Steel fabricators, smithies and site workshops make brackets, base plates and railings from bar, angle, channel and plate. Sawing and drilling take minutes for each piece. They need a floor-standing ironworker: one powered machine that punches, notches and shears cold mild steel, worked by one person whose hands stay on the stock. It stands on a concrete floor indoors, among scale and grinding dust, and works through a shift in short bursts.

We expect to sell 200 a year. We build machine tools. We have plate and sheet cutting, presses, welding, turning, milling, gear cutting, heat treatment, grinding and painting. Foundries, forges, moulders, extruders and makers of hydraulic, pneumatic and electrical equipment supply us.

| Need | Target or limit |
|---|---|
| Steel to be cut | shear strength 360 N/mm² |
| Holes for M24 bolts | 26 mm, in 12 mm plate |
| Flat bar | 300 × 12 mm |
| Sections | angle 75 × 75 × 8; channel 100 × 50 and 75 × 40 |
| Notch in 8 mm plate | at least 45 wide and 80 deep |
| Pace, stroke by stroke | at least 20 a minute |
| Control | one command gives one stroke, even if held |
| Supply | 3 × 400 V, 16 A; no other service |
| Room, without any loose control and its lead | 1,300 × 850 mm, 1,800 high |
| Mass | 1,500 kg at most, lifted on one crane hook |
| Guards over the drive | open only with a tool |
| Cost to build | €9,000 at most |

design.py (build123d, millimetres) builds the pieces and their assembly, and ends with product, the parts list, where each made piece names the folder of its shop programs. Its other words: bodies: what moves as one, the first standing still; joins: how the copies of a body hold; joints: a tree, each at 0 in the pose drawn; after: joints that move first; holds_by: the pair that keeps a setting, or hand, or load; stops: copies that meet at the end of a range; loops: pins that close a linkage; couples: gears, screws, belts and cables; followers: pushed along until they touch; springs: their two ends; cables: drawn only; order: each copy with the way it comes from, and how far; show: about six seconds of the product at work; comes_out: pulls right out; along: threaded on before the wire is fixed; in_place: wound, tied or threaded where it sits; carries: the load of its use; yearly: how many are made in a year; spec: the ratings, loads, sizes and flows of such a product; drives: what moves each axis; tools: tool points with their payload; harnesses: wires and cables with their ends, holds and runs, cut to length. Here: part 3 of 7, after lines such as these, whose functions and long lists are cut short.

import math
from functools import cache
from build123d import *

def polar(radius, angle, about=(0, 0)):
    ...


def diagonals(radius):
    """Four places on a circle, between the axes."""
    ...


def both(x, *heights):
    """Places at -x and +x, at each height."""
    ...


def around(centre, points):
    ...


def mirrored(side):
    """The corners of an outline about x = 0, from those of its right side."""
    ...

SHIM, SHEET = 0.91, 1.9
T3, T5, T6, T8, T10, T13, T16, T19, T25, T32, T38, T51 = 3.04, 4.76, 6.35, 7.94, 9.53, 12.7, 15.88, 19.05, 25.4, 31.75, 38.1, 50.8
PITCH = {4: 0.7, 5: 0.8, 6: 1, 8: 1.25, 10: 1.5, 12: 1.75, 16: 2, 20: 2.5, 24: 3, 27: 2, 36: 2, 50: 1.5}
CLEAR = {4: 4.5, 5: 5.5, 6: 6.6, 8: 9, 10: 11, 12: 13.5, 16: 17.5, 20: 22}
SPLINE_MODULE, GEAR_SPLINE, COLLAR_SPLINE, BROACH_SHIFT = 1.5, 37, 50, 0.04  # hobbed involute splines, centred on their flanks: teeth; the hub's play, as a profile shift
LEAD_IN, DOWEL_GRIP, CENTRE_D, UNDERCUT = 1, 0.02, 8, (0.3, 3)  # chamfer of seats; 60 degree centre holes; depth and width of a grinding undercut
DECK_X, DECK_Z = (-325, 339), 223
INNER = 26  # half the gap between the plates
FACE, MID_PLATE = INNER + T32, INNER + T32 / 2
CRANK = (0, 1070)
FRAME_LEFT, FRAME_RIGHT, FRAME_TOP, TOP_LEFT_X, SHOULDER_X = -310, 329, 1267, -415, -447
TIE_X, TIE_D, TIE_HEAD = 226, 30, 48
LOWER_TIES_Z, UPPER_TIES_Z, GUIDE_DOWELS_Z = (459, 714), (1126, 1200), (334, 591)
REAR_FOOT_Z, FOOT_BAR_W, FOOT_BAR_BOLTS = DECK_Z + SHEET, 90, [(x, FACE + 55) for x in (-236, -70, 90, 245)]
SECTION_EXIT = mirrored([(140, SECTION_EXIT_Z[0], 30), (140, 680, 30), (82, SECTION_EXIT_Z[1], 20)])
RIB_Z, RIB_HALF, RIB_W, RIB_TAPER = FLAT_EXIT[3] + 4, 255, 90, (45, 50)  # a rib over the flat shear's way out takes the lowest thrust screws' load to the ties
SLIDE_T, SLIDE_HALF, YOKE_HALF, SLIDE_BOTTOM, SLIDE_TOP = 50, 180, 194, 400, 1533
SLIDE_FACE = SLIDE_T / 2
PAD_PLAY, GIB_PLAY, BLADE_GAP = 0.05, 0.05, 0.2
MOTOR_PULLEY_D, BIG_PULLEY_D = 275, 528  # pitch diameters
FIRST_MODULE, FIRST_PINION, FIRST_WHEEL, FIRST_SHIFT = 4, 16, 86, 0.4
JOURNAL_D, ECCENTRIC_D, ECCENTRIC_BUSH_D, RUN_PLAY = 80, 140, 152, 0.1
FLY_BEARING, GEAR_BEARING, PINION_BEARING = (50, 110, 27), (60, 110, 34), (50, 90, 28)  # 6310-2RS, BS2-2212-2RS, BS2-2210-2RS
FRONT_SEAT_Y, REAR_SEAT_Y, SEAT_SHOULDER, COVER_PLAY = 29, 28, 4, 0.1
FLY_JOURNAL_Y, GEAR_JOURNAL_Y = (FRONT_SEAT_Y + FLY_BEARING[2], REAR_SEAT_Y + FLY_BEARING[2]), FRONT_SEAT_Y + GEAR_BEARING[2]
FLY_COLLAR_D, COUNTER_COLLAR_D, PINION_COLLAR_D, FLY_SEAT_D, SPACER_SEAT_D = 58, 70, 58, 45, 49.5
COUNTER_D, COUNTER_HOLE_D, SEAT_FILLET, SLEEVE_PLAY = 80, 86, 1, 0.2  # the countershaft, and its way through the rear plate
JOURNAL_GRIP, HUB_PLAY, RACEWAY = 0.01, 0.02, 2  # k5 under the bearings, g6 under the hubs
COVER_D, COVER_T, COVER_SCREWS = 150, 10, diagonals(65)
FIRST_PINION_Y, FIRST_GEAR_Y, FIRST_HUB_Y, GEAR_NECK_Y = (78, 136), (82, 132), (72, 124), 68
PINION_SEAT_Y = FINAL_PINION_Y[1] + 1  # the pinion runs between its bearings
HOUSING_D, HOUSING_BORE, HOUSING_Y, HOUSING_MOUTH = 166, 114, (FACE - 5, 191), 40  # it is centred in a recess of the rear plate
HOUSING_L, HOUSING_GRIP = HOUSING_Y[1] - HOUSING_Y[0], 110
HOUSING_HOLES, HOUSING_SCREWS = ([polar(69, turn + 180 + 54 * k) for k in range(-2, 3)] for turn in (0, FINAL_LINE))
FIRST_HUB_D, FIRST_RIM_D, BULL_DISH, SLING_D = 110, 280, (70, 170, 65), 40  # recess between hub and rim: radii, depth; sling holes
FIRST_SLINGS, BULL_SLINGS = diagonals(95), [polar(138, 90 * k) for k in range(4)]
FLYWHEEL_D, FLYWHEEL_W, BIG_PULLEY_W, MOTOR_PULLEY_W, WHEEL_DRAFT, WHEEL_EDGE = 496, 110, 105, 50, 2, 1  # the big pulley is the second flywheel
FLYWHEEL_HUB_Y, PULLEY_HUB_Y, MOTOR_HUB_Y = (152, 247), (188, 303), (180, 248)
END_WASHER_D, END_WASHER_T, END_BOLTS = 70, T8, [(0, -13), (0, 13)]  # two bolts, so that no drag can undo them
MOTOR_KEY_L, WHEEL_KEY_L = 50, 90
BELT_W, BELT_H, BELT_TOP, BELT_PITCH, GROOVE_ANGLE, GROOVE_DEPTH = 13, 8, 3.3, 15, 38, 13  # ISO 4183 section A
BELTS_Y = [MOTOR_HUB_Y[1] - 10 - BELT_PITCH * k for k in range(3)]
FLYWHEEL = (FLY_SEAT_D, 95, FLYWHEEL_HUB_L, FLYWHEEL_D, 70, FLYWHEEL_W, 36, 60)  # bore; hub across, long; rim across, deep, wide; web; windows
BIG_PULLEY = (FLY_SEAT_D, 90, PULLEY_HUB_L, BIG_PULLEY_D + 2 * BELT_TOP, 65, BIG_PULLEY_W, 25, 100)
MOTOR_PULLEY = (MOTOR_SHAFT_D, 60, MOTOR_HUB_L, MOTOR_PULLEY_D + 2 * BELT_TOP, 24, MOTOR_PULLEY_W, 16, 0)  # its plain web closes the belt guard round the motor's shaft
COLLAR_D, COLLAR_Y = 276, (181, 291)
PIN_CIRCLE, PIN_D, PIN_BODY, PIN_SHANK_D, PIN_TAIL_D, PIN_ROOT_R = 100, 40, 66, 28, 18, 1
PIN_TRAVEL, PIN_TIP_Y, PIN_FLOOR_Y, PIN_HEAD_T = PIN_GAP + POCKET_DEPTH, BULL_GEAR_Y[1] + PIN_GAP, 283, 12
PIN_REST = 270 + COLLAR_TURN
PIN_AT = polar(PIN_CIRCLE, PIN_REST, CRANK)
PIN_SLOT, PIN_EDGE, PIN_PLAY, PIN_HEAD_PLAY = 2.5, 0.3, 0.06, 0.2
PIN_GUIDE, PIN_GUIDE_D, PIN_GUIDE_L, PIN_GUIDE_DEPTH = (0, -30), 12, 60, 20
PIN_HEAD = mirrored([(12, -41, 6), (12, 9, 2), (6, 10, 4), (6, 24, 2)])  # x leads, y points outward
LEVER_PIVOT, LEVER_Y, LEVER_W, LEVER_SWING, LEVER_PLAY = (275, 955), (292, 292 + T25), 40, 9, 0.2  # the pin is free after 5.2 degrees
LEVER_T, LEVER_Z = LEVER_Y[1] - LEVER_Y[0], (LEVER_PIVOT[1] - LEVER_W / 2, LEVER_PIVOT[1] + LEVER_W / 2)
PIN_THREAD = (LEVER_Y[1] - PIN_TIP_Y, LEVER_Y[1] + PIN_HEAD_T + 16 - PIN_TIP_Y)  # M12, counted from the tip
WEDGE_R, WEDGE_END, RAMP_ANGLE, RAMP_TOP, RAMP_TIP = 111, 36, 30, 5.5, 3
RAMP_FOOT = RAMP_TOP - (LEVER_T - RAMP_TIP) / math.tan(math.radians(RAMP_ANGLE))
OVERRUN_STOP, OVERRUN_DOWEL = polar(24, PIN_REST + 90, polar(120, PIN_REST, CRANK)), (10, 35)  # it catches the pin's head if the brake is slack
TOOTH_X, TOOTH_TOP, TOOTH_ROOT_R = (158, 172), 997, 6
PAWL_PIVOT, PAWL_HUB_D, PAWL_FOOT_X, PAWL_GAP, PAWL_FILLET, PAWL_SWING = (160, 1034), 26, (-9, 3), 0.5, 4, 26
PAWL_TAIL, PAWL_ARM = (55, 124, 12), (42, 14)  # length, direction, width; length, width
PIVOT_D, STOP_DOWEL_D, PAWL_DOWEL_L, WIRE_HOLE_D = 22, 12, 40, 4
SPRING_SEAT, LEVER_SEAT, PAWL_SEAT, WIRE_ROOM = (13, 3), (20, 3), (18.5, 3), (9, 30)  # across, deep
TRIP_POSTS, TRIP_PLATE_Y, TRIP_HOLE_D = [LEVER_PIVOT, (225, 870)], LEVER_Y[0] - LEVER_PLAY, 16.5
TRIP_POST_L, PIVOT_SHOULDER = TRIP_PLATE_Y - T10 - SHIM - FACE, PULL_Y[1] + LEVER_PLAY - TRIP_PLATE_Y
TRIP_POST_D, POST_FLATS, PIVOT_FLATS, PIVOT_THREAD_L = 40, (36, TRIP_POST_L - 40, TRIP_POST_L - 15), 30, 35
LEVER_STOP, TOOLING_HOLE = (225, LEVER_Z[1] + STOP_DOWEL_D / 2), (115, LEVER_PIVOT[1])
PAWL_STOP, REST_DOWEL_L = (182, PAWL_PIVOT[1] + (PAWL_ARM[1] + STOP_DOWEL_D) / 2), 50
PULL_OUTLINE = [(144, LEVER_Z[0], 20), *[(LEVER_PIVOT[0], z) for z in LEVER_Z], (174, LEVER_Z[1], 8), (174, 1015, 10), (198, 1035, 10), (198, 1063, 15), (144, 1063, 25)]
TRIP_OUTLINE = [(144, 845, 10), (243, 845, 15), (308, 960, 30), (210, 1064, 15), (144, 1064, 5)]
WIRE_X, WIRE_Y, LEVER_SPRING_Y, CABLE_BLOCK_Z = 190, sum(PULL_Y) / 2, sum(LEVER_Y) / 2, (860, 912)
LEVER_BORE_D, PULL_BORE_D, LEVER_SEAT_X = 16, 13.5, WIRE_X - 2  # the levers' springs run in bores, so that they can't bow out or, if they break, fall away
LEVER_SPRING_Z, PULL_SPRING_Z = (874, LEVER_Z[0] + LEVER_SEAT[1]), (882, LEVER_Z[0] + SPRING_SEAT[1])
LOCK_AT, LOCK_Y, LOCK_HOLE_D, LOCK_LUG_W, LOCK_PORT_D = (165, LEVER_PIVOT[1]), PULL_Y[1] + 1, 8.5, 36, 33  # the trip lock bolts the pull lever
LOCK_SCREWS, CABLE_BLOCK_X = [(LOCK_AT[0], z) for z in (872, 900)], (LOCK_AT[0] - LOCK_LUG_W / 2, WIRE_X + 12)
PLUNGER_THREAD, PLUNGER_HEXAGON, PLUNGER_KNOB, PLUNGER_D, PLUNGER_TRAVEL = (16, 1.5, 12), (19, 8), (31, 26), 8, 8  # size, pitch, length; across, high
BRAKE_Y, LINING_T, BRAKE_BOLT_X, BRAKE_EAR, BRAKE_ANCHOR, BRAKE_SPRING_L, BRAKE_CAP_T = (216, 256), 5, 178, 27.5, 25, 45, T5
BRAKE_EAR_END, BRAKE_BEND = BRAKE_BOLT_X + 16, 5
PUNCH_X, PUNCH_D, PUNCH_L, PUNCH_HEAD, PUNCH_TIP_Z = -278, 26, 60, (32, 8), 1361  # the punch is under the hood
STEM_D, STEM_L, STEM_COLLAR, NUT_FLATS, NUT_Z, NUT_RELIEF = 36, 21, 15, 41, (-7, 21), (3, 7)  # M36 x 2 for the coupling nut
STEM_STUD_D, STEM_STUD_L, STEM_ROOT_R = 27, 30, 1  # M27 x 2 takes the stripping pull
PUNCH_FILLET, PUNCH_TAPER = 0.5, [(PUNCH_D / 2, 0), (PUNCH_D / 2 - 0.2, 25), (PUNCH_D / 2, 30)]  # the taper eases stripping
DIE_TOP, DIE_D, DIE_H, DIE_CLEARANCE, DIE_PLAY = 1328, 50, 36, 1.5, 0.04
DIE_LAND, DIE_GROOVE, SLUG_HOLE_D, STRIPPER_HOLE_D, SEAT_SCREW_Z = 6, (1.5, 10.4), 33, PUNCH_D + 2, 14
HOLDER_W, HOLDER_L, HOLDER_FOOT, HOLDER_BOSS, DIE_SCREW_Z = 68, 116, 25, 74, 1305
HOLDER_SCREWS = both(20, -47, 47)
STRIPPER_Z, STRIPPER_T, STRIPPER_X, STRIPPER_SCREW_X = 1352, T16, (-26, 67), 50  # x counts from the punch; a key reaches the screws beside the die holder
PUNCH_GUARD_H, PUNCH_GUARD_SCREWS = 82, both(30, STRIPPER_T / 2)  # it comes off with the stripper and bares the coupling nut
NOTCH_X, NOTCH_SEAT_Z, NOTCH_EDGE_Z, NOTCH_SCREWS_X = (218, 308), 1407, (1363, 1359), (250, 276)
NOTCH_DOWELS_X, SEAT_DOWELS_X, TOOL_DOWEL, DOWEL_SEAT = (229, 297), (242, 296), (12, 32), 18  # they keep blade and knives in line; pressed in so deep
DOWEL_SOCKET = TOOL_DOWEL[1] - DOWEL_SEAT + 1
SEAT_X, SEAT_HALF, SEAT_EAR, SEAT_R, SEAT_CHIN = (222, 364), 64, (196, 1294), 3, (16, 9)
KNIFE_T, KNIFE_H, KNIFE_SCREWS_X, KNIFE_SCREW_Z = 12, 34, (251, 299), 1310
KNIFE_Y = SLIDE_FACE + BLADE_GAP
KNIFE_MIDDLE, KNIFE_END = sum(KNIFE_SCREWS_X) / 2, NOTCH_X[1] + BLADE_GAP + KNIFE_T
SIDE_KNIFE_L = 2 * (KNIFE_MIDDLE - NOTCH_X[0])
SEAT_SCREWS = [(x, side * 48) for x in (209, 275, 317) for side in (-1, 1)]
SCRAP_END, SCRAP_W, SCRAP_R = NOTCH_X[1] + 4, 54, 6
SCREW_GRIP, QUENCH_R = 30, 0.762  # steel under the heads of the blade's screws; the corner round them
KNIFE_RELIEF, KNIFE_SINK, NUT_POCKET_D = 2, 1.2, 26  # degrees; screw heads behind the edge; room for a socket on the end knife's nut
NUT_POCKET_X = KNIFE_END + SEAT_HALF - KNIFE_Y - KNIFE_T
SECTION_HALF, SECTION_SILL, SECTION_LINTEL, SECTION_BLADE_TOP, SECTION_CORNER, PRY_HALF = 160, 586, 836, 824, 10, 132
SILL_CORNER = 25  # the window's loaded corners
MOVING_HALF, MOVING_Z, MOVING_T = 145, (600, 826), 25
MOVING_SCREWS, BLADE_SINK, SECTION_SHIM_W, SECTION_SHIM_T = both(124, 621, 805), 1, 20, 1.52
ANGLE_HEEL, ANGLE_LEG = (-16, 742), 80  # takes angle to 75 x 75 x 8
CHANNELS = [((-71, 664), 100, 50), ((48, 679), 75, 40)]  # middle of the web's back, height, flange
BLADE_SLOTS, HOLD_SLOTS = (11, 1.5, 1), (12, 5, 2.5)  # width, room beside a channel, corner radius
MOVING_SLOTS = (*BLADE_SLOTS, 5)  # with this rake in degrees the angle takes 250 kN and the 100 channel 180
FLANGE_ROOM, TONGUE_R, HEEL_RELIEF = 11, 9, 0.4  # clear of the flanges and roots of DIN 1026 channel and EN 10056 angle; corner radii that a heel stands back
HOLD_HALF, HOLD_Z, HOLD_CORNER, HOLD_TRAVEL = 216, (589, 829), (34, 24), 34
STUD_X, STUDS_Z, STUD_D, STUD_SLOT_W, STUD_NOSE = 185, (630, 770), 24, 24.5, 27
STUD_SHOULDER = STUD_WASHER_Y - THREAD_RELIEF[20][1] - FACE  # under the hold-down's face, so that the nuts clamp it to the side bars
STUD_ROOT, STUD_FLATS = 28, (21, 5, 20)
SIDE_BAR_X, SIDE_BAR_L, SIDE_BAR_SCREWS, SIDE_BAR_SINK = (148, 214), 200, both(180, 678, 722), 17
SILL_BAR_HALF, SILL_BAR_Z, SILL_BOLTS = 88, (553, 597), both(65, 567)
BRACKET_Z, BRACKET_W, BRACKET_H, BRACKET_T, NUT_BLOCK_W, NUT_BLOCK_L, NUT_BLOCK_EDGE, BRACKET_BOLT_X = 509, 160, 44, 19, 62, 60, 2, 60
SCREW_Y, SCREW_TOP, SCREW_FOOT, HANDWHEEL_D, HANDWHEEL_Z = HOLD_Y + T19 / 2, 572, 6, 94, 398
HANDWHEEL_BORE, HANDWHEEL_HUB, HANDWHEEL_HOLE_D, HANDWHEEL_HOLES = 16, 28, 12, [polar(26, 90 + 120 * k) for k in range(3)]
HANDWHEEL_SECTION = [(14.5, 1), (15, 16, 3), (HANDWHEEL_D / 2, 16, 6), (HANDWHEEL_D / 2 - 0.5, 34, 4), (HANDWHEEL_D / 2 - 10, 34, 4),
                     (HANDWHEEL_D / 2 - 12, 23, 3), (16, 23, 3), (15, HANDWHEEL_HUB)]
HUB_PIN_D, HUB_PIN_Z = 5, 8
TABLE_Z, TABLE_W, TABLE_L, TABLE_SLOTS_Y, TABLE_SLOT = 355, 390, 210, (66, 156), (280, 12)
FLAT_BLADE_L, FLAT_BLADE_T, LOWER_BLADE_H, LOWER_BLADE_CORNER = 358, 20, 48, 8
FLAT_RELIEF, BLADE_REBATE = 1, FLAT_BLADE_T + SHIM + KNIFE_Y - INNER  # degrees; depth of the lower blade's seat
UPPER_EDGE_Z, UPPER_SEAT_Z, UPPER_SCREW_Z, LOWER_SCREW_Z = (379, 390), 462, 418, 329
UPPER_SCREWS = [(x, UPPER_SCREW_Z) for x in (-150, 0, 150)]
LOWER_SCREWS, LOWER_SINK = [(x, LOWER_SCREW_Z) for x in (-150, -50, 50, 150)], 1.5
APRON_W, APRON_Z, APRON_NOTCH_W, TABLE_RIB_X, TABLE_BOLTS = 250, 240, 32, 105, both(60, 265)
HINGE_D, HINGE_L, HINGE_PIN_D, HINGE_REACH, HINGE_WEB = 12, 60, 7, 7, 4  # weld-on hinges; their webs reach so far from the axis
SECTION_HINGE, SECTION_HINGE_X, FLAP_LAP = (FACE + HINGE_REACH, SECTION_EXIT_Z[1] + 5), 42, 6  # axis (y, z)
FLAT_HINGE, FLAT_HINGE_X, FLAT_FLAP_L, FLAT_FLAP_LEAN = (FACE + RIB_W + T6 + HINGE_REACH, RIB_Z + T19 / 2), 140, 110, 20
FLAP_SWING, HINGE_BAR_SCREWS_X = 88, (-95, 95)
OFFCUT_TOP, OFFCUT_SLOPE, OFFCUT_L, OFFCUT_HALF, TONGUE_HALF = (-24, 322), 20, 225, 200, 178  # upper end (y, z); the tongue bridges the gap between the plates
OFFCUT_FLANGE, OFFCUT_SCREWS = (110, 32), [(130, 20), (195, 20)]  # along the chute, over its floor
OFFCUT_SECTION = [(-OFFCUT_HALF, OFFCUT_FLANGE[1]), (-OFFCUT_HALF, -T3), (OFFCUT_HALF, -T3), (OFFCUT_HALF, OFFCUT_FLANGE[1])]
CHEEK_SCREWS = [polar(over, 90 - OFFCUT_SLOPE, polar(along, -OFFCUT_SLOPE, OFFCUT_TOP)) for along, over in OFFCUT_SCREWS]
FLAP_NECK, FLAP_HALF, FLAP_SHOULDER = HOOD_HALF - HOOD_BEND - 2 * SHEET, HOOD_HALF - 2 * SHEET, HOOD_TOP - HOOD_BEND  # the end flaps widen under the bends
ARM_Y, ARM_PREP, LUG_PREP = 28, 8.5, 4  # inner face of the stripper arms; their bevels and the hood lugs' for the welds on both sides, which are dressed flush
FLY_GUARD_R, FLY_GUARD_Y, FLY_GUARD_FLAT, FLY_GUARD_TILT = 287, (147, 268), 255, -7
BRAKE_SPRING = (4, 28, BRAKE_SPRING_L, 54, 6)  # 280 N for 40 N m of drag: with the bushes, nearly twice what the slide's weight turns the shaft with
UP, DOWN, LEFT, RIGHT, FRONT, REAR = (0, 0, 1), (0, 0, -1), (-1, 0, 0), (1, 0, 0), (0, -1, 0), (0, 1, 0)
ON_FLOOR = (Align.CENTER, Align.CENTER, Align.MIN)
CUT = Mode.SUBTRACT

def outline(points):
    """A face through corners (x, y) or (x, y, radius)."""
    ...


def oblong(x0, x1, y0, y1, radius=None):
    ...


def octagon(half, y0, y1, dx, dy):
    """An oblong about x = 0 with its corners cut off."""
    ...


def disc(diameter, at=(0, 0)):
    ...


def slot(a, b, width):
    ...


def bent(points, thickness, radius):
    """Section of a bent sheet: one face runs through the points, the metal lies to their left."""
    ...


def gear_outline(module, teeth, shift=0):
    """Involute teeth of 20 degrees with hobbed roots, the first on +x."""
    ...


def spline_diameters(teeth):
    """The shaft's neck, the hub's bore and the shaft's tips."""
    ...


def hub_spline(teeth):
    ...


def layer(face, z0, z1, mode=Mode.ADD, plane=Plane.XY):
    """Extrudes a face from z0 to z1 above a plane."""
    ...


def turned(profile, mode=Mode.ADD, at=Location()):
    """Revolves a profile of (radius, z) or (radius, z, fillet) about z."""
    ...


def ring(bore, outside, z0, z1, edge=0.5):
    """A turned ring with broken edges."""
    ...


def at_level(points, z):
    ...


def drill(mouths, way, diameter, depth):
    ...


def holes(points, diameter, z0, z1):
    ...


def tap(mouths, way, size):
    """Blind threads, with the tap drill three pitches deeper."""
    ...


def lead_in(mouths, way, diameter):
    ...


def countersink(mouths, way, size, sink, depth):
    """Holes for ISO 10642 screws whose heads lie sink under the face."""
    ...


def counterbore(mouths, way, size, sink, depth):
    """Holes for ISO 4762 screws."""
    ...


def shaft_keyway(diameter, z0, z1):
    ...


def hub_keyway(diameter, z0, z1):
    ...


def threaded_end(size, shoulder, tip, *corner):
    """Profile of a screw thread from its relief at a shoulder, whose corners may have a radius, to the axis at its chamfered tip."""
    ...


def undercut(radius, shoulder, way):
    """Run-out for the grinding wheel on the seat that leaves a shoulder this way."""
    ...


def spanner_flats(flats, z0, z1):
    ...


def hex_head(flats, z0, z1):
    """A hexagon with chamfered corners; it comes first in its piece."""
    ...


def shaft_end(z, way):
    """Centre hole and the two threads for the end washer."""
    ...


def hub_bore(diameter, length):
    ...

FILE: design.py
def make_pinion_housing():  # carries the bearing behind the pinion; z = 0 is its back, and it is open toward the bull gear on +x
    seat, room, wall = PINION_BEARING[1] / 2, HOUSING_BORE / 2, HOUSING_Y[1] - PINION_SEAT_Y
    with BuildPart() as housing:
        turned([(room, HOUSING_L), (room, wall), (seat, wall), (seat, LEAD_IN), (seat + LEAD_IN, 0), *rim_profile(HOUSING_D - HUB_PLAY, HOUSING_L)])
        layer(oblong(HOUSING_MOUTH, HOUSING_D, -HOUSING_D, HOUSING_D), wall, HOUSING_L, CUT)
        counterbore(at_level(HOUSING_HOLES, 0), UP, 12, HOUSING_L - HOUSING_GRIP, HOUSING_L)
    return housing.part


def make_first_gear():  # z = 0 is the back of the hub
    back, face, length = (y - FIRST_HUB_Y[0] for y in (*FIRST_GEAR_Y, FIRST_HUB_Y[1]))
    with BuildPart() as gear:
        layer(gear_outline(FIRST_MODULE, FIRST_WHEEL, -FIRST_SHIFT), back, face)
        turned([(0, 0), (FIRST_HUB_D / 2 - 1, 0), (FIRST_HUB_D / 2, 1), (FIRST_HUB_D / 2, back, 4), (FIRST_HUB_D, back), (FIRST_HUB_D, length), (0, length)])
        turned([(0, length), (FIRST_RIM_D / 2 - 3, length, 6), (FIRST_RIM_D / 2, face), (0, face)], CUT)
        hub_bore(spline_diameters(GEAR_SPLINE)[1], length)
        holes(FIRST_SLINGS, SLING_D, 0, face)
        layer(hub_spline(GEAR_SPLINE), 0, length, CUT)
    return gear.part


def make_flywheel_shaft():
    journal, collar, seat, neck = (FLY_BEARING[0] + JOURNAL_GRIP) / 2, (FLY_COLLAR_D - 1) / 2, (FLY_SEAT_D - HUB_PLAY) / 2, SPACER_SEAT_D / 2
    tail, nose, (shoulder, back) = 1 - PULLEY_HUB_Y[1], FLYWHEEL_HUB_Y[1] - 1, FLY_JOURNAL_Y
    with BuildPart() as shaft:
        turned([(0, tail), (seat - 1, tail), (seat, tail + 1), (seat, 1 - PULLEY_HUB_Y[0]), (neck, 5 - PULLEY_HUB_Y[0]), (neck, -back), (journal, 1 - back),
                (journal, -INNER), (neck, -INNER), (neck, INNER), (journal, INNER),  # relieved between the bearings
                (journal, shoulder, SEAT_FILLET), (collar, shoulder), (collar, FLYWHEEL_HUB_Y[0]), (seat, FLYWHEEL_HUB_Y[0]), (seat, nose - 1), (seat - 1, nose), (0, nose)])
        undercut(seat, FLYWHEEL_HUB_Y[0], 1)
        layer(gear_outline(FIRST_MODULE, FIRST_PINION, FIRST_SHIFT), *FIRST_PINION_Y)
        shaft_keyway(FLY_SEAT_D, tail, WHEEL_KEY_L - PULLEY_HUB_Y[1])
        shaft_keyway(FLY_SEAT_D, FLYWHEEL_HUB_Y[1] - WHEEL_KEY_L, nose)
        shaft_end(tail, UP)
        shaft_end(nose, DOWN)
    return shaft.part


def wheel_body(sizes, hub_face, rim_face, hub_end):
    """A cast wheel, parted in the middle of its web, between the profiles of its turned faces; hub and rim start at z = 0."""
    _, hub, length, outside, rim, width, web, window = sizes
    low, high, boss, inside = (width - web) / 2, (width + web) / 2, hub / 2, outside / 2 - rim
    turned([*hub_face, (boss, 0), (boss + WHEEL_DRAFT, low, 8), (inside - WHEEL_DRAFT, low, 8), (inside, 0), *rim_face,
            (inside, width), (inside - WHEEL_DRAFT, high, 8), (boss + WHEEL_DRAFT, high, 8), (boss, min(width, length)), *hub_end])
    for middle in diagonals(round((boss + inside) / 2)) if window else ():  # windows for a sling, and for a bar to turn the machine by hand
        turned([(0, 0), (window / 2 + WHEEL_DRAFT, 0), (window / 2, width / 2), (window / 2 + WHEEL_DRAFT, width), (0, width)], CUT, Pos(middle))


def rim_profile(outside, width):
    return [(outside / 2 - WHEEL_EDGE, 0), (outside / 2, WHEEL_EDGE), (outside / 2, width - WHEEL_EDGE), (outside / 2 - WHEEL_EDGE, width)]


def webbed_wheel(sizes, grooves=()):
    bore, hub, length, outside, _, width, _, _ = sizes
    with BuildPart() as wheel:
        wheel_body(sizes, [(0, 0)], rim_profile(outside, width), [(hub / 2, length), (0, length)] if length > width else [(0, length)])
        hub_bore(bore, length)
        hub_keyway(bore, 0, length)
        for groove in grooves:
            turned(groove, CUT)
    return wheel.part


def make_flywheel():
    return webbed_wheel(FLYWHEEL)


def belt_section(radius, middle, depth):
    """Section A from the top of the belt inward, about a pitch radius."""
    top, narrow = radius + BELT_TOP, BELT_W / 2 - depth * math.tan(math.radians(GROOVE_ANGLE / 2))
    return [(top, middle - BELT_W / 2), (top, middle + BELT_W / 2), (top - depth, middle + narrow), (top - depth, middle - narrow)]


def belt_grooves(pitch_d, back):
    return [belt_section(pitch_d / 2, back - y, GROOVE_DEPTH) for y in BELTS_Y]


def make_big_pulley():
    return webbed_wheel(BIG_PULLEY, belt_grooves(BIG_PULLEY_D, PULLEY_HUB_Y[1]))


def make_motor_pulley():
    return webbed_wheel(MOTOR_PULLEY, belt_grooves(MOTOR_PULLEY_D, MOTOR_HUB_Y[1]))


def sleeve(bore, outside, length):
    with BuildPart() as tube:
        ring(bore + SLEEVE_PLAY, outside, 0, length)
    return tube.part


def make_flywheel_shaft_sleeve():
    return sleeve(FLY_BEARING[0], FLY_COLLAR_D, FRONT_SEAT_Y + REAR_SEAT_Y)


def make_pulley_spacer():
    return sleeve(SPACER_SEAT_D, FLY_COLLAR_D, PULLEY_HUB_Y[0] - FLY_JOURNAL_Y[1])


def make_gear_spacer():
    return sleeve(GEAR_BEARING[0], COUNTER_COLLAR_D, FIRST_HUB_Y[0] - GEAR_JOURNAL_Y)


def bearing_cover(collar, underside):
    """underside: its profile from the bore outward; z = 0 lies on the frame."""
    bore, rim = collar / 2 + 0.5, COVER_D / 2
    with BuildPart() as cover:
        turned([(bore, underside[0][1]), *underside, (rim, 0), (rim, COVER_T - 1), (rim - 1, COVER_T), (bore, COVER_T)])
        holes(COVER_SCREWS, CLEAR[8], 0, COVER_T)
    return cover.part


@cache
def make_flywheel_shaft_cover():
    spigot, reach = (FLY_BEARING[1] - RUN_PLAY) / 2, FLY_JOURNAL_Y[0] + COVER_PLAY - FACE
    return bearing_cover(FLY_COLLAR_D, [(spigot - 5, 0, 0.5), (spigot - 5, reach), (spigot - 0.5, reach), (spigot, reach + 0.5), (spigot, 0, 0.5)])


def make_countershaft_cover():  # it is centred on the outer ring
    seat, floor = (GEAR_BEARING[1] + RUN_PLAY) / 2, GEAR_JOURNAL_Y + COVER_PLAY - FACE
    return bearing_cover(COUNTER_COLLAR_D, [(seat - SEAT_SHOULDER, floor + 0.6), (seat - SEAT_SHOULDER, floor), (seat, floor), (seat, 0)])


def end_washer(bolts, outside, thickness):
    with BuildPart() as washer:
        layer(disc(outside), 0, thickness)
        holes(bolts, CLEAR[10], 0, thickness)
    return washer.part


@cache
def make_shaft_end_washer():
    return end_washer(END_BOLTS, END_WASHER_D, END_WASHER_T)


def make_collar_washer():
    return end_washer(END_BOLTS, 100, END_WASHER_T)


def make_motor_end_washer():
    return end_washer([(0, 0)], 45, T5)


def make_brake_spring_cap():
    return end_washer([(0, 0)], BRAKE_SPRING[1] + 2, BRAKE_CAP_T)


# ======== Clutch, trip and brake

def make_clutch_collar():  # z = 0 is its back
    length, pin = COLLAR_Y[1] - COLLAR_Y[0], [(0, -PIN_CIRCLE)]
    with BuildPart() as collar:
        ring(spline_diameters(COLLAR_SPLINE)[1], COLLAR_D, 0, length, 1.5)
        layer(hub_spline(COLLAR_SPLINE), 0, length, CUT)
        holes(pin, PIN_D, COLLAR_Y[1] - PIN_FLOOR_Y, length)
        lead_in(at_level(pin, length), DOWN, PIN_D)
        holes(pin, PIN_TAIL_D, 0, length)
        holes([(PIN_GUIDE[0], -PIN_CIRCLE - PIN_GUIDE[1])], PIN_GUIDE_D - DOWEL_GRIP, 0, PIN_GUIDE_DEPTH + 3)
    return collar.part


def make_clutch_pin():  # z = 0 is its tip
    body, tail = (PIN_D - PIN_PLAY) / 2, (PIN_TAIL_D - RUN_PLAY) / 2
    stop, (neck, end) = PIN_FLOOR_Y - PIN_TIP_Y - 2, PIN_THREAD
    with BuildPart() as pin:
        turned([(0, 0), (body - PIN_EDGE, 0), (body, PIN_EDGE), (body, PIN_BODY), (PIN_SHANK_D / 2, PIN_BODY, 0.6), (PIN_SHANK_D / 2, stop), (tail, stop, 0.6), (tail, neck),
                *threaded_end(12, neck, end, PIN_ROOT_R)])
        layer(oblong(-tail, tail, -PIN_SLOT / 2, PIN_SLOT / 2), end - PIN_SLOT, end, CUT)  # a screwdriver holds it while the nut is tightened
    return pin.part


def make_clutch_pin_head():
    """The wedge lifts its nose close beside the pin's tail; a dowel keeps it from turning. With the pin in, it stays clear of the collar."""
    with BuildPart() as head:
        layer(outline(PIN_HEAD), 0, PIN_HEAD_T)
        holes([(0, 0)], 12 + PIN_HEAD_PLAY, 0, PIN_HEAD_T)
        holes([PIN_GUIDE], PIN_GUIDE_D + PIN_HEAD_PLAY, 0, PIN_HEAD_T)
    return head.part

def make_trip_lever():  # z = 0 is the face that the pin's head rides on
    ramp = Plane(CRANK, x_dir=polar(1, PIN_REST + 90), z_dir=polar(1, PIN_REST))
    wedge = [(RAMP_FOOT, 0), (RAMP_FOOT, 2 * WEDGE_R), (WEDGE_END, 2 * WEDGE_R), (WEDGE_END, WEDGE_R, 3), (0, WEDGE_R)]
    with BuildPart() as lever:
        layer(outline([(*polar(along, PIN_REST + 90, polar(out, PIN_REST, CRANK)), *radius) for along, out, *radius in wedge]), 0, LEVER_T)
        layer(oblong(-WEDGE_R, LEVER_PIVOT[0], LEVER_Z[0], CRANK[1]), 0, LEVER_T, Mode.INTERSECT)
        layer(slot((PIN_AT[0] + LEVER_W / 2, LEVER_PIVOT[1]), LEVER_PIVOT, LEVER_W), 0, LEVER_T)
        layer(oblong(*TOOTH_X, LEVER_PIVOT[1], TOOTH_TOP), 0, LEVER_T)  # the pawl stands on it
        holes([CRANK], 2 * WEDGE_R, 0, LEVER_T)
        for x in (WEDGE_R, *TOOTH_X):
            fillet(lever.edges().filter_by(Axis.Z).sort_by_distance((x, LEVER_Z[1], 0))[0], TOOTH_ROOT_R)
        layer(outline([(RAMP_FOOT, 0), (RAMP_TOP, 0), (RAMP_FOOT, LEVER_T - RAMP_TIP)]), 0, 2 * WEDGE_R, CUT, ramp)  # the wedge that draws the pin
        holes([OVERRUN_STOP], OVERRUN_DOWEL[0] - DOWEL_GRIP, 0, LEVER_T)
        holes([LEVER_PIVOT], PIVOT_D, 0, LEVER_T)
        holes([TOOLING_HOLE], CLEAR[6], 0, LEVER_T)
        drill([(LEVER_SEAT_X, LEVER_Z[0], LEVER_T / 2)], REAR, *LEVER_SEAT)
        drill([(WIRE_X, LEVER_Z[1], LEVER_T / 2)], FRONT, *PAWL_SEAT)
    return lever.part


def make_pull_lever():  # the pedal's wire draws it down, and its pawl takes the trip lever along
    with BuildPart() as lever:
        layer(outline(PULL_OUTLINE), 0, T16)
        layer(disc(LEVER_W, LEVER_PIVOT), 0, T16)
        holes([LEVER_PIVOT], PIVOT_D, 0, T16)
        holes([PAWL_PIVOT, PAWL_STOP], STOP_DOWEL_D - DOWEL_GRIP, 0, T16)
        holes([LOCK_AT], LOCK_HOLE_D, 0, T16)
        for sizes in ((WIRE_HOLE_D, LEVER_W), WIRE_ROOM, SPRING_SEAT):
            drill([(WIRE_X, LEVER_Z[0], T16 / 2)], REAR, *sizes)
    return lever.part


def make_trip_pawl():  # about its pivot
    """An eighth of a turn into the stroke the clutch pin's head strikes the tail and swings the foot off the trip lever's tooth.
    The lever springs back and draws the pin at the top; the foot finds the tooth again only when the pedal is let up."""
    (length, direction, width), sole = PAWL_TAIL, PAWL_PIVOT[1] - TOOTH_TOP - PAWL_GAP
    with BuildPart() as pawl:
        with BuildSketch() as face:
            Circle(sole)  # the sole is struck from the pivot, so the pull can't swing it off
            add(oblong(*PAWL_FOOT_X, -2 * sole, 0), mode=Mode.INTERSECT)
            Circle(PAWL_HUB_D / 2)
            add(slot((0, 0), polar(length, direction), width))
            add(oblong(0, PAWL_ARM[0], -PAWL_ARM[1] / 2, PAWL_ARM[1] / 2, 2))
            fillet([corner for corner in face.vertices() if Vector(corner).length < PAWL_HUB_D / 2 + 0.01], PAWL_FILLET)
        extrude(amount=LEVER_T)
        holes([(0, 0)], STOP_DOWEL_D + PIN_PLAY, 0, LEVER_T)
        drill([(WIRE_X - PAWL_PIVOT[0], -PAWL_ARM[1] / 2, LEVER_T / 2)], REAR, *PAWL_SEAT)
    return pawl.part


def make_lever_pivot():
    journal = (PIVOT_D - PIN_PLAY) / 2
    with BuildPart() as pivot:
        hex_head(PIVOT_FLATS, 0, 10)
        turned([(0, 0), (journal, 0), (journal, -PIVOT_SHOULDER), *threaded_end(16, -PIVOT_SHOULDER, -PIVOT_SHOULDER - PIVOT_THREAD_L)])
    return pivot.part


@cache
def make_trip_post():
    body = TRIP_POST_D / 2
    with BuildPart() as post:
        turned([(0, TRIP_POST_L), (body - 1, TRIP_POST_L), (body, TRIP_POST_L - 1), (body, 1), (body - 1, 0), *threaded_end(20, 0, -STUD_ROOT)])
        spanner_flats(*POST_FLATS)
        tap([(0, 0, TRIP_POST_L)], DOWN, 16)
    return post.part


def make_trip_plate():
    with BuildPart() as plate:
        layer(outline(TRIP_OUTLINE), 0, T10)
        holes(TRIP_POSTS, TRIP_HOLE_D, 0, T10)
        holes([LEVER_STOP], STOP_DOWEL_D - DOWEL_GRIP, 0, T10)
    return plate.part


@cache
def make_trip_shim():  # under the trip plate: it sets how far the wedge draws the pin
    return plain_washer(TRIP_HOLE_D, TRIP_POST_D, SHIM)


def make_cable_block():
    bottom, top = CABLE_BLOCK_Z
    with BuildPart() as block:
        layer(oblong(*CABLE_BLOCK_X, TRIP_PLATE_Y, LOCK_Y), bottom, top)
        holes([(WIRE_X, LEVER_SPRING_Y)], LEVER_BORE_D, LEVER_SPRING_Z[0], top)
        holes([(WIRE_X, WIRE_Y)], PULL_BORE_D, PULL_SPRING_Z[0], top)
        holes([(WIRE_X, WIRE_Y)], 8, bottom, top)
        tap([(x, LOCK_Y, z) for x, z in LOCK_SCREWS], FRONT, 8)
    return block.part


def make_lock_lug():
    (x, z), half = LOCK_AT, LOCK_LUG_W / 2
    with BuildPart() as lug:
        layer(oblong(x - half, x + half, CABLE_BLOCK_Z[0], z + half, 5), 0, T13)
        holes(LOCK_SCREWS, CLEAR[8], 0, T13)
        holes([LOCK_AT], PLUNGER_THREAD[0], 0, T13)
    return lug.part


def make_brake_anchor():
    middle = sum(BRAKE_Y) / 2
    with BuildPart() as anchor:
        layer(oblong(-BRAKE_ANCHOR / 2, BRAKE_ANCHOR / 2, BRAKE_Y[0] - middle, TRIP_PLATE_Y - T10 - middle), -BRAKE_ANCHOR, 0)
        holes([(0, 0)], 10, -BRAKE_ANCHOR, 0)
    return anchor.part


def make_brake_band():
    inside, end, half = COLLAR_D / 2 + LINING_T, BRAKE_EAR_END, (BRAKE_Y[1] - BRAKE_Y[0]) / 2
    with BuildPart() as band:
        with BuildSketch() as section:
            for grow, mode in ((0, Mode.ADD), (-T5, CUT)):
                Circle(inside + T5 + grow, mode=mode)
                Rectangle(end, 2 * (BRAKE_EAR + grow), align=(Align.MIN, Align.CENTER), mode=mode)
            for level, radius in ((BRAKE_EAR, BRAKE_BEND), (BRAKE_EAR - T5, BRAKE_BEND + T5)):
                fillet([v for v in section.vertices() if v.X < end - 1 and abs(abs(v.Y) - level) < 0.01], radius)
        extrude(amount=half, both=True)
        drill([(BRAKE_BOLT_X, BRAKE_EAR, 0)], FRONT, CLEAR[10], 2 * BRAKE_EAR)
    return band.part


def make_brake_lining():
    half = (BRAKE_Y[1] - BRAKE_Y[0]) / 2
    with BuildPart() as lining:
        layer(disc(COLLAR_D + 2 * LINING_T), -half, half)
        holes([(0, 0)], COLLAR_D, -half, half)
        layer(outline([(0, 0), polar(COLLAR_D, -18), polar(COLLAR_D, 18)]), -half, half, CUT)
    return lining.part


# ======== Punch and notcher

def make_punch():
    body, head, neck = PUNCH_D / 2, PUNCH_HEAD[0] / 2, PUNCH_L - PUNCH_HEAD[1]
    with BuildPart() as punch:
        turned([(0, -2), (2, 0), *PUNCH_TAPER, (body, neck, PUNCH_FILLET), (head, neck), (head, PUNCH_L - 1), (head - 1, PUNCH_L), (0, PUNCH_L)])
    return punch.part


def make_punch_stem():  # z = 0 bears on the punch
    with BuildPart() as stem:
        turned([*reversed(threaded_end(STEM_D, STEM_COLLAR, 0)), (22, STEM_COLLAR), (22, STEM_L), *threaded_end(STEM_STUD_D, STEM_L, STEM_L + STEM_STUD_L, STEM_ROOT_R)])
        spanner_flats(NUT_FLATS, STEM_COLLAR, STEM_L)
    return stem.part


def make_coupling_nut():  # z = 0 bears under the punch's head
    bore, core = (PUNCH_D + 0.1) / 2, (STEM_D - PITCH[STEM_D]) / 2
    with BuildPart() as nut:
        hex_head(NUT_FLATS, *NUT_Z)
        turned([(0, NUT_Z[0]), (bore, NUT_Z[0]), (bore, -0.5), (bore + 0.5, 0), (core, 0), (core, NUT_Z[1]), (0, NUT_Z[1])], CUT)
        holes([(0, 0)], STEM_D + 0.4, *NUT_RELIEF)
        holes([(0, 0)], STEM_D, NUT_RELIEF[1], NUT_Z[1])
    return nut.part


def make_punch_die():  # z = 0 is its cutting face; the holder's screw stands in its groove
    mouth, outside = (PUNCH_D + DIE_CLEARANCE) / 2, (DIE_D - DIE_PLAY) / 2
    floor, (top, bottom) = DIE_D / 2 - DIE_GROOVE[0], (DIE_SCREW_Z - DIE_TOP + side * DIE_GROOVE[1] / 2 for side in (1, -1))
    with BuildPart() as die:
        turned([(mouth, 0), (outside - 1, 0), (outside, -1), (outside, top), (floor, top), (floor, bottom), (outside, bottom),
                (outside, 1 - DIE_H), (outside - 1, -DIE_H), (mouth + 1.5, -DIE_H), (mouth, -DIE_LAND)])
    return die.part


def make_die_holder():
    height = DIE_TOP - FRAME_TOP
    with BuildPart() as holder:
        layer(octagon(HOLDER_W / 2, -HOLDER_L / 2, HOLDER_L / 2, 2, 2), 0, HOLDER_FOOT)
        layer(octagon(HOLDER_W / 2, -HOLDER_BOSS / 2, HOLDER_BOSS / 2, 2, 2), HOLDER_FOOT, height - 1)
        holes([(0, 0)], DIE_D, height - DIE_H, height)
        lead_in([(0, 0, height - 1)], DOWN, DIE_D)
        holes([(0, 0)], SLUG_HOLE_D, 0, height)  # the slug falls between the frame plates
        counterbore(at_level(HOLDER_SCREWS, HOLDER_FOOT), DOWN, 10, HOLDER_FOOT - SEAT_SCREW_Z, HOLDER_FOOT)
        drill([(0, 0, DIE_SCREW_Z - FRAME_TOP)], FRONT, 10, HOLDER_BOSS / 2)
    return holder.part


def make_stripper():
    half = ARM_Y + T19 - 0.5
    with BuildPart() as stripper:
        layer(oblong(*STRIPPER_X, -half, half), 0, STRIPPER_T)
        holes([(0, 0)], STRIPPER_HOLE_D, 0, STRIPPER_T)
        countersink([(STRIPPER_SCREW_X, side * (ARM_Y + T19 / 2), 0) for side in (-1, 1)], UP, 8, 0, STRIPPER_T)
        tap([(STRIPPER_X[0], y, z) for y, z in PUNCH_GUARD_SCREWS], RIGHT, 5)
    return stripper.part


def make_punch_guard():
    with BuildPart() as guard:
        layer(oblong(-FLAP_HALF, FLAP_HALF, 0, PUNCH_GUARD_H, 3), 0, SHEET)
        holes(PUNCH_GUARD_SCREWS, CLEAR[5], 0, SHEET)
    return guard.part


def make_notch_blade():  # z = 0 is its seat
    heel, toe = (z - NOTCH_SEAT_Z for z in NOTCH_EDGE_Z)
    length = NOTCH_X[1] - NOTCH_X[0]
    with BuildPart() as blade:
        layer(outline([(0, 0), (0, heel), (length, toe), (length, 0)]), -SLIDE_FACE, SLIDE_FACE, plane=Plane.XZ)
        counterbore([(x - NOTCH_X[0], 0, toe) for x in NOTCH_SCREWS_X], UP, 12, -toe - SCREW_GRIP, -toe)
        floors = blade.edges().filter_by(GeomType.CIRCLE).filter_by_position(Axis.Z, -SCREW_GRIP - 0.1, 0.1 - SCREW_GRIP)
        fillet(floors.group_by(SortBy.RADIUS)[-1], QUENCH_R)
        drill([(x - NOTCH_X[0], 0, 0) for x in NOTCH_DOWELS_X], DOWN, TOOL_DOWEL[0] + DOWEL_GRIP, DOWEL_SOCKET)
    return blade.part


def make_notch_seat():
    height = DIE_TOP - FRAME_TOP
    screw, ear = KNIFE_SCREW_Z - FRAME_TOP, SEAT_EAR[1] - FRAME_TOP
    side = [(SEAT_EAR[0], 0), (SEAT_X[1] - SEAT_CHIN[0], 0), (SEAT_X[1], SEAT_CHIN[1]), (SEAT_X[1], height - 0.5, SEAT_R),
            (SEAT_X[0], height - 0.5, SEAT_R), (SEAT_X[0], ear), (SEAT_EAR[0], ear)]
    with BuildPart() as seat:
        layer(outline(side), -SEAT_HALF, SEAT_HALF, plane=Plane.XZ)
        layer(oblong(0, SCRAP_END, -SCRAP_W / 2, SCRAP_W / 2, SCRAP_R), 0, height, CUT)  # scrap falls through
        layer(oblong(0, KNIFE_END, -KNIFE_Y - KNIFE_T, KNIFE_Y + KNIFE_T), height - KNIFE_H, height, CUT)
        for y in (-KNIFE_Y - KNIFE_T / 2, KNIFE_Y + KNIFE_T / 2):  # the side knives run on past the end knife
            layer(slot((KNIFE_MIDDLE, y), (KNIFE_MIDDLE + SIDE_KNIFE_L / 2, y), KNIFE_T), height - KNIFE_H, height, CUT)
        holes([(x, -MID_PLATE) for x in SEAT_DOWELS_X], TOOL_DOWEL[0] + DOWEL_GRIP, 0, DOWEL_SOCKET)
        counterbore(at_level(SEAT_SCREWS, height), DOWN, 10, height - SEAT_SCREW_Z, height)
        drill([(x, -SEAT_HALF, screw) for x in KNIFE_SCREWS_X], REAR, CLEAR[10], 2 * SEAT_HALF)
        for diameter, floor in ((CLEAR[10], KNIFE_END), (NUT_POCKET_D, NUT_POCKET_X)):
            drill([(SEAT_X[1], 0, screw)], LEFT, diameter, SEAT_X[1] - floor)
    return seat.part


def knife(length, screws):
    """A lower notching knife: its edge runs along x at y = z = 0, with relief under it. It is bolted through, as it is too hard for a thread."""
    relief = KNIFE_H * math.tan(math.radians(KNIFE_RELIEF))
    with BuildPart() as blade:
        layer(outline([(0, 0), (relief, -KNIFE_H), (KNIFE_T, -KNIFE_H), (KNIFE_T, 0)]), -length / 2, length / 2, plane=Plane.YZ)
        countersink([(x, 0, KNIFE_SCREW_Z - DIE_TOP) for x in screws], REAR, 10, KNIFE_SINK, KNIFE_T)
    return blade.part


@cache
def make_side_knife():
    return knife(SIDE_KNIFE_L, [x - KNIFE_MIDDLE for x in KNIFE_SCREWS_X])


def make_end_knife():
    return knife(SLIDE_T + BLADE_GAP, [0])


# ======== Section shear

def section_slots(width, room, corner, rake=0):
    """Openings for one angle and two channels, all with their legs at 45 degrees to the stroke: corners (x, z, radius) of each.
    With a rake their upper edges draw back from the lowest corner on, so that the cut runs along the section."""
    back, slope = -HEEL_RELIEF * corner, math.tan(math.radians(rake))
    tongue = back + width
    toe = tongue + slope * (ANGLE_LEG - tongue)
    shapes = [(ANGLE_HEEL, 45, [(back, back, corner), (ANGLE_LEG, back, corner), (ANGLE_LEG, toe, corner), (tongue, tongue, TONGUE_R),
                                (toe, ANGLE_LEG, corner), (back, ANGLE_LEG, corner)])]
    for at, height, flange in CHANNELS:
        outer, inner, tip = height / 2 + room, height / 2 - FLANGE_ROOM, flange + 2 + room
        web, leg = slope * 2 * inner, slope * (tip - tongue)
        shapes.append((at, -45, [(outer, back, corner), (outer, tip, corner), (inner - leg, tip, corner), (inner, tongue, TONGUE_R),
                                 (-inner, tongue + web, TONGUE_R), (-inner, tip, corner), (-outer - web - leg, tip, corner), (-outer - web, back, corner)]))
    return [[(*polar(y, angle + 90, polar(x, angle, at)), radius) for x, y, radius in points] for at, angle, points in shapes]


def cut_slots(sizes, thickness):
    for corners in section_slots(*sizes):
        layer(outline(corners), 0, thickness, CUT)


def in_section_window(half, top):
    """A face that stands on the window's sill, with its corners cut clear of the window's."""
    return outline(mirrored([(half, SECTION_SILL, SILL_CORNER + 1), (half, top - SECTION_CORNER), (half - SECTION_CORNER, top)]))


def make_fixed_section_blade():
    thickness = FACE - SECTION_SHIM_T - KNIFE_Y
    with BuildPart() as blade:
        layer(in_section_window(SECTION_HALF - 0.05, SECTION_LINTEL - 0.1), 0, thickness)
        layer(oblong(-PRY_HALF, PRY_HALF, SECTION_BLADE_TOP, SECTION_LINTEL + 20, SECTION_CORNER), 0, thickness, CUT)  # room for a bar to prise it out
        cut_slots(BLADE_SLOTS, thickness)
    return blade.part


def make_section_blade_shim():  # between blade and clamp bars: it sets the cutting gap, and a thicker one goes in when the blades are reground
    half, sill = SECTION_HALF - 0.2, SECTION_SILL + SECTION_SHIM_W
    with BuildPart() as shim:
        layer(in_section_window(half, SECTION_LINTEL - 0.4), 0, SECTION_SHIM_T)
        layer(oblong(SECTION_SHIM_W - half, half - SECTION_SHIM_W, sill, FRAME_TOP, SECTION_CORNER), 0, SECTION_SHIM_T, CUT)
    return shim.part


def make_moving_section_blade():
    with BuildPart() as blade:
        layer(octagon(MOVING_HALF - 0.05, MOVING_Z[0] + 0.1, MOVING_Z[1], SECTION_CORNER, SECTION_CORNER), 0, MOVING_T)
        cut_slots(MOVING_SLOTS, MOVING_T)
        countersink(at_level(MOVING_SCREWS, MOVING_T), DOWN, 12, BLADE_SINK, MOVING_T)
    return blade.part


def make_section_hold_down():
    side = [(HOLD_HALF, HOLD_Z[0], 2), (HOLD_HALF, HOLD_Z[1] - HOLD_CORNER[1]), (HOLD_HALF - HOLD_CORNER[0], HOLD_Z[1])]
    with BuildPart() as plate:
        layer(outline(mirrored(side)), 0, T19)
        cut_slots(HOLD_SLOTS, T19)
        play = (STUD_SLOT_W - STUD_D) / 2
        for x, z in both(STUD_X, *STUDS_Z):
            layer(slot((x, z + play), (x, z + HOLD_TRAVEL - play), STUD_SLOT_W), 0, T19, CUT)
    return plate.part


@cache
def make_side_clamp_bar():  # holds the fixed blade in its window; about the line of the studs
    middle = sum(STUDS_Z) / 2
    with BuildPart() as bar:
        layer(oblong(SIDE_BAR_X[0] - STUD_X, SIDE_BAR_X[1] - STUD_X, -SIDE_BAR_L / 2, SIDE_BAR_L / 2), 0, T25)
        holes([(0, z - middle) for z in STUDS_Z], STUD_D + 1, 0, T25)
        counterbore([(x - STUD_X, z - middle, T25) for x, z in SIDE_BAR_SCREWS if x > 0], DOWN, 16, SIDE_BAR_SINK, T25)
        layer(slot(*[(TIE_X - STUD_X, side * (LOWER_TIES_Z[1] - middle)) for side in (-1, 1)], TIE_HEAD + 2), 0, T25, CUT)  # round the tie bolt's head
    return bar.part


def make_sill_clamp_bar():
    with BuildPart() as bar:
        layer(oblong(-SILL_BAR_HALF, SILL_BAR_HALF, *SILL_BAR_Z, 2), 0, T13)
        holes(SILL_BOLTS, CLEAR[16], 0, T13)
    return bar.part


@cache
def make_hold_down_stud():
    with BuildPart() as stud:
        turned([*reversed(threaded_end(20, 0, -STUD_ROOT)), (STUD_D / 2, 0), (STUD_D / 2, STUD_SHOULDER), *threaded_end(20, STUD_SHOULDER, STUD_SHOULDER + STUD_NOSE)])
        spanner_flats(*STUD_FLATS)
    return stud.part


def make_screw_bracket():
    with BuildPart() as bracket:
        Box(BRACKET_W, BRACKET_H, BRACKET_T, align=ON_FLOOR)
        Box(NUT_BLOCK_W, BRACKET_H, NUT_BLOCK_L, align=ON_FLOOR)
        chamfer(bracket.edges().filter_by(Axis.Y).group_by(Axis.Z)[-1], NUT_BLOCK_EDGE)
        holes(both(BRACKET_BOLT_X, 0), CLEAR[12], 0, BRACKET_T)
        drill([(0, BRACKET_H / 2, SCREW_Y - FACE)], FRONT, 20, BRACKET_H)
    return bracket.part


def make_hold_down_screw():  # z = 0 is the underside of the handwheel; its end holds flat bar down
    top, seat = SCREW_TOP - HANDWHEEL_Z, (HANDWHEEL_BORE - 0.04) / 2
    with BuildPart() as screw:
        turned([(0, -SCREW_FOOT), (seat - 0.5, -SCREW_FOOT), (seat, 0.5 - SCREW_FOOT), (seat, HANDWHEEL_HUB), (10, HANDWHEEL_HUB + 2), (10, top - 2), (8, top), (0, top)])
        drill([(-10, 0, HUB_PIN_Z)], RIGHT, HUB_PIN_D, 20)
    return screw.part


def make_handwheel():
    with BuildPart() as wheel:
        turned([(HANDWHEEL_BORE / 2, 0), (13.5, 0), *HANDWHEEL_SECTION, (HANDWHEEL_BORE / 2, HANDWHEEL_HUB)])
        holes(HANDWHEEL_HOLES, HANDWHEEL_HOLE_D, 0, HANDWHEEL_HUB)
        drill([(-16, 0, HUB_PIN_Z)], RIGHT, HUB_PIN_D, 32)
    return wheel.part


# ======== Flat shear

def make_upper_flat_blade():  # z = 0 is its back
    half, (low, high) = FLAT_BLADE_L / 2, (z - UPPER_SEAT_Z for z in UPPER_EDGE_Z)
    screws = around((0, -UPPER_SEAT_Z), UPPER_SCREWS)
    edge = Axis((-half, low, FLAT_BLADE_T), (FLAT_BLADE_L, high - low, 0))
    with BuildPart() as blade:
        layer(outline([(-half, 0), (-half, low), (half, high), (half, 0)]), 0, FLAT_BLADE_T)
        split(bisect_by=Plane(edge.position, z_dir=Vector(UP).rotate(edge, FLAT_RELIEF - 90)))
        countersink(at_level(screws, FLAT_BLADE_T), DOWN, 12, BLADE_SINK, FLAT_BLADE_T)
    return blade.part


def make_lower_flat_blade():  # its edge runs along x at y = z = 0, with relief under it
    relief = LOWER_BLADE_H * math.tan(math.radians(FLAT_RELIEF))
    with BuildPart() as blade:
        layer(outline([(0, 0), (0, FLAT_BLADE_T), (-LOWER_BLADE_H, FLAT_BLADE_T), (-LOWER_BLADE_H, relief)]), -FLAT_BLADE_L / 2, FLAT_BLADE_L / 2, plane=Plane.YZ)
        chamfer(blade.edges().filter_by(Axis.Z).group_by(Axis.Y)[0], LOWER_BLADE_CORNER)  # clear of the rebate's corners
        countersink(at_level(around((0, -TABLE_Z), LOWER_SCREWS), 0), UP, 12, LOWER_SINK, FLAT_BLADE_T)
    return blade.part


def make_blade_shim():  # sets the cutting gap; a thicker one goes in when the blade is reground
    with BuildPart() as shim:
        layer(oblong(-FLAT_BLADE_L / 2, FLAT_BLADE_L / 2, TABLE_Z - LOWER_BLADE_H + 1, TABLE_Z - 1, SECTION_CORNER), 0, SHIM)
        holes(LOWER_SCREWS, CLEAR[12], 0, SHIM)
    return shim.part


def make_table():
    reach = (TABLE_SLOT[0] - TABLE_SLOT[1]) / 2
    with BuildPart() as table:
        layer(outline([(-TABLE_W / 2, 0), (-TABLE_W / 2, -TABLE_L, 6), (TABLE_W / 2, -TABLE_L, 6), (TABLE_W / 2, 0)]), -T13, 0)
        for y in TABLE_SLOTS_Y:  # for the M10 bolts of a fence
            layer(slot((-reach, -y), (reach, -y), TABLE_SLOT[1]), -T13, 0, CUT)
    return table.part


def make_table_apron():
    with BuildPart() as apron:
        layer(oblong(-APRON_W / 2, APRON_W / 2, APRON_Z, TABLE_Z - T13), 0, T13)
        holes(TABLE_BOLTS, CLEAR[12], 0, T13)
        for x, z in LOWER_SCREWS[1:3]:  # a socket reaches the blade's nuts
            layer(slot((x, z), (x, TABLE_Z), APRON_NOTCH_W), 0, T13, CUT)
    return apron.part


# ======== Guards

def make_section_flap():  # hangs over the section shear's way out, and the stock pushes it up; about its hinge
    with BuildPart() as flap:
        with BuildSketch(Plane.XZ):
            add(outline(SECTION_EXIT).moved(Pos(0, -SECTION_HINGE[1])))
            offset(amount=FLAP_LAP)
            add(oblong(-SECTION_HALF, SECTION_HALF, -HINGE_REACH, SECTION_HALF), mode=CUT)
        extrude(amount=T3 / 2, both=True)
    return flap.part


def make_flat_flap():  # lies on the chute's cheeks: short offcuts slide out under it, long ones push it up; about its hinge
    half = OFFCUT_HALF + T6
    with BuildPart() as flap:
        layer(oblong(-half, half, -FLAT_FLAP_L, -HINGE_REACH, 3), -T3 / 2, T3 / 2, plane=Plane.XZ)
    return flap.part


def make_hinge_bar():  # it unscrews with the flat flap to change a blade
    with BuildPart() as bar:
        Box(2 * FLAT_HINGE_X + HINGE_L, T19, T6, align=ON_FLOOR)
        holes([(x, 0) for x in HINGE_BAR_SCREWS_X], CLEAR[6], 0, T6)
    return bar.part


@cache
def make_chute_cheek():  # between foot bar and thrust rib
    floor, heel = REAR_FOOT_Z + T25, FACE + FOOT_BAR_W
    top, lip = (polar(along, FLAT_FLAP_LEAN - 90, polar(-T3 / 2, FLAT_FLAP_LEAN, FLAT_HINGE)) for along in (2 * HINGE_REACH, FLAT_FLAP_L))
    with BuildPart() as cheek:
        layer(outline([(FACE, floor), (heel, floor), (lip[0], DECK_Z + T13, 3), lip, top, (FACE + RIB_W, RIB_Z), (FACE, RIB_Z)]), 0, T6)
        holes(CHEEK_SCREWS, 6, 0, T6)
    return cheek.part


def make_offcut_chute():  # it unscrews to change the lower blade; its floor runs along y
    with BuildPart() as trough:
        layer(bent(OFFCUT_SECTION, T3, T3), -OFFCUT_L, -OFFCUT_FLANGE[0], plane=Plane.XZ)
        layer(oblong(-TONGUE_HALF, TONGUE_HALF, 0, OFFCUT_L), -T3, 0)
        drill([(-OFFCUT_HALF, *at) for at in OFFCUT_SCREWS], RIGHT, CLEAR[6], 2 * OFFCUT_HALF)
    return trough.part


def fly_guard_face(grow):
    with BuildSketch() as face:
        Circle(FLY_GUARD_R + grow)
        with Locations((0, -FLY_GUARD_FLAT - grow)):
            Rectangle(2 * FLY_GUARD_R, FLY_GUARD_R, align=(Align.CENTER, Align.MAX), mode=CUT)
    return face.sketch


def make_flywheel_guard_face():
    with BuildPart() as face:
        layer(fly_guard_face(0), 0, SHEET)
    return face.part


def rolled_rim(radius, drop, width, notches=()):
    """A rolled strip that ends where it has come down to drop under its centre."""
    end = math.degrees(math.asin(drop / radius))
    with BuildPart() as rim:
        revolve(oblong(radius - SHEET, radius, 0, width).moved(Rot(0, 0, -end) * Plane.XZ.location), Axis.Z, 180 + 2 * end)
        for first, last, depth in notches:
            layer(outline([(0, 0), polar(2 * radius, first), polar(2 * radius, last)]), 0, depth, CUT)
    return rim.part
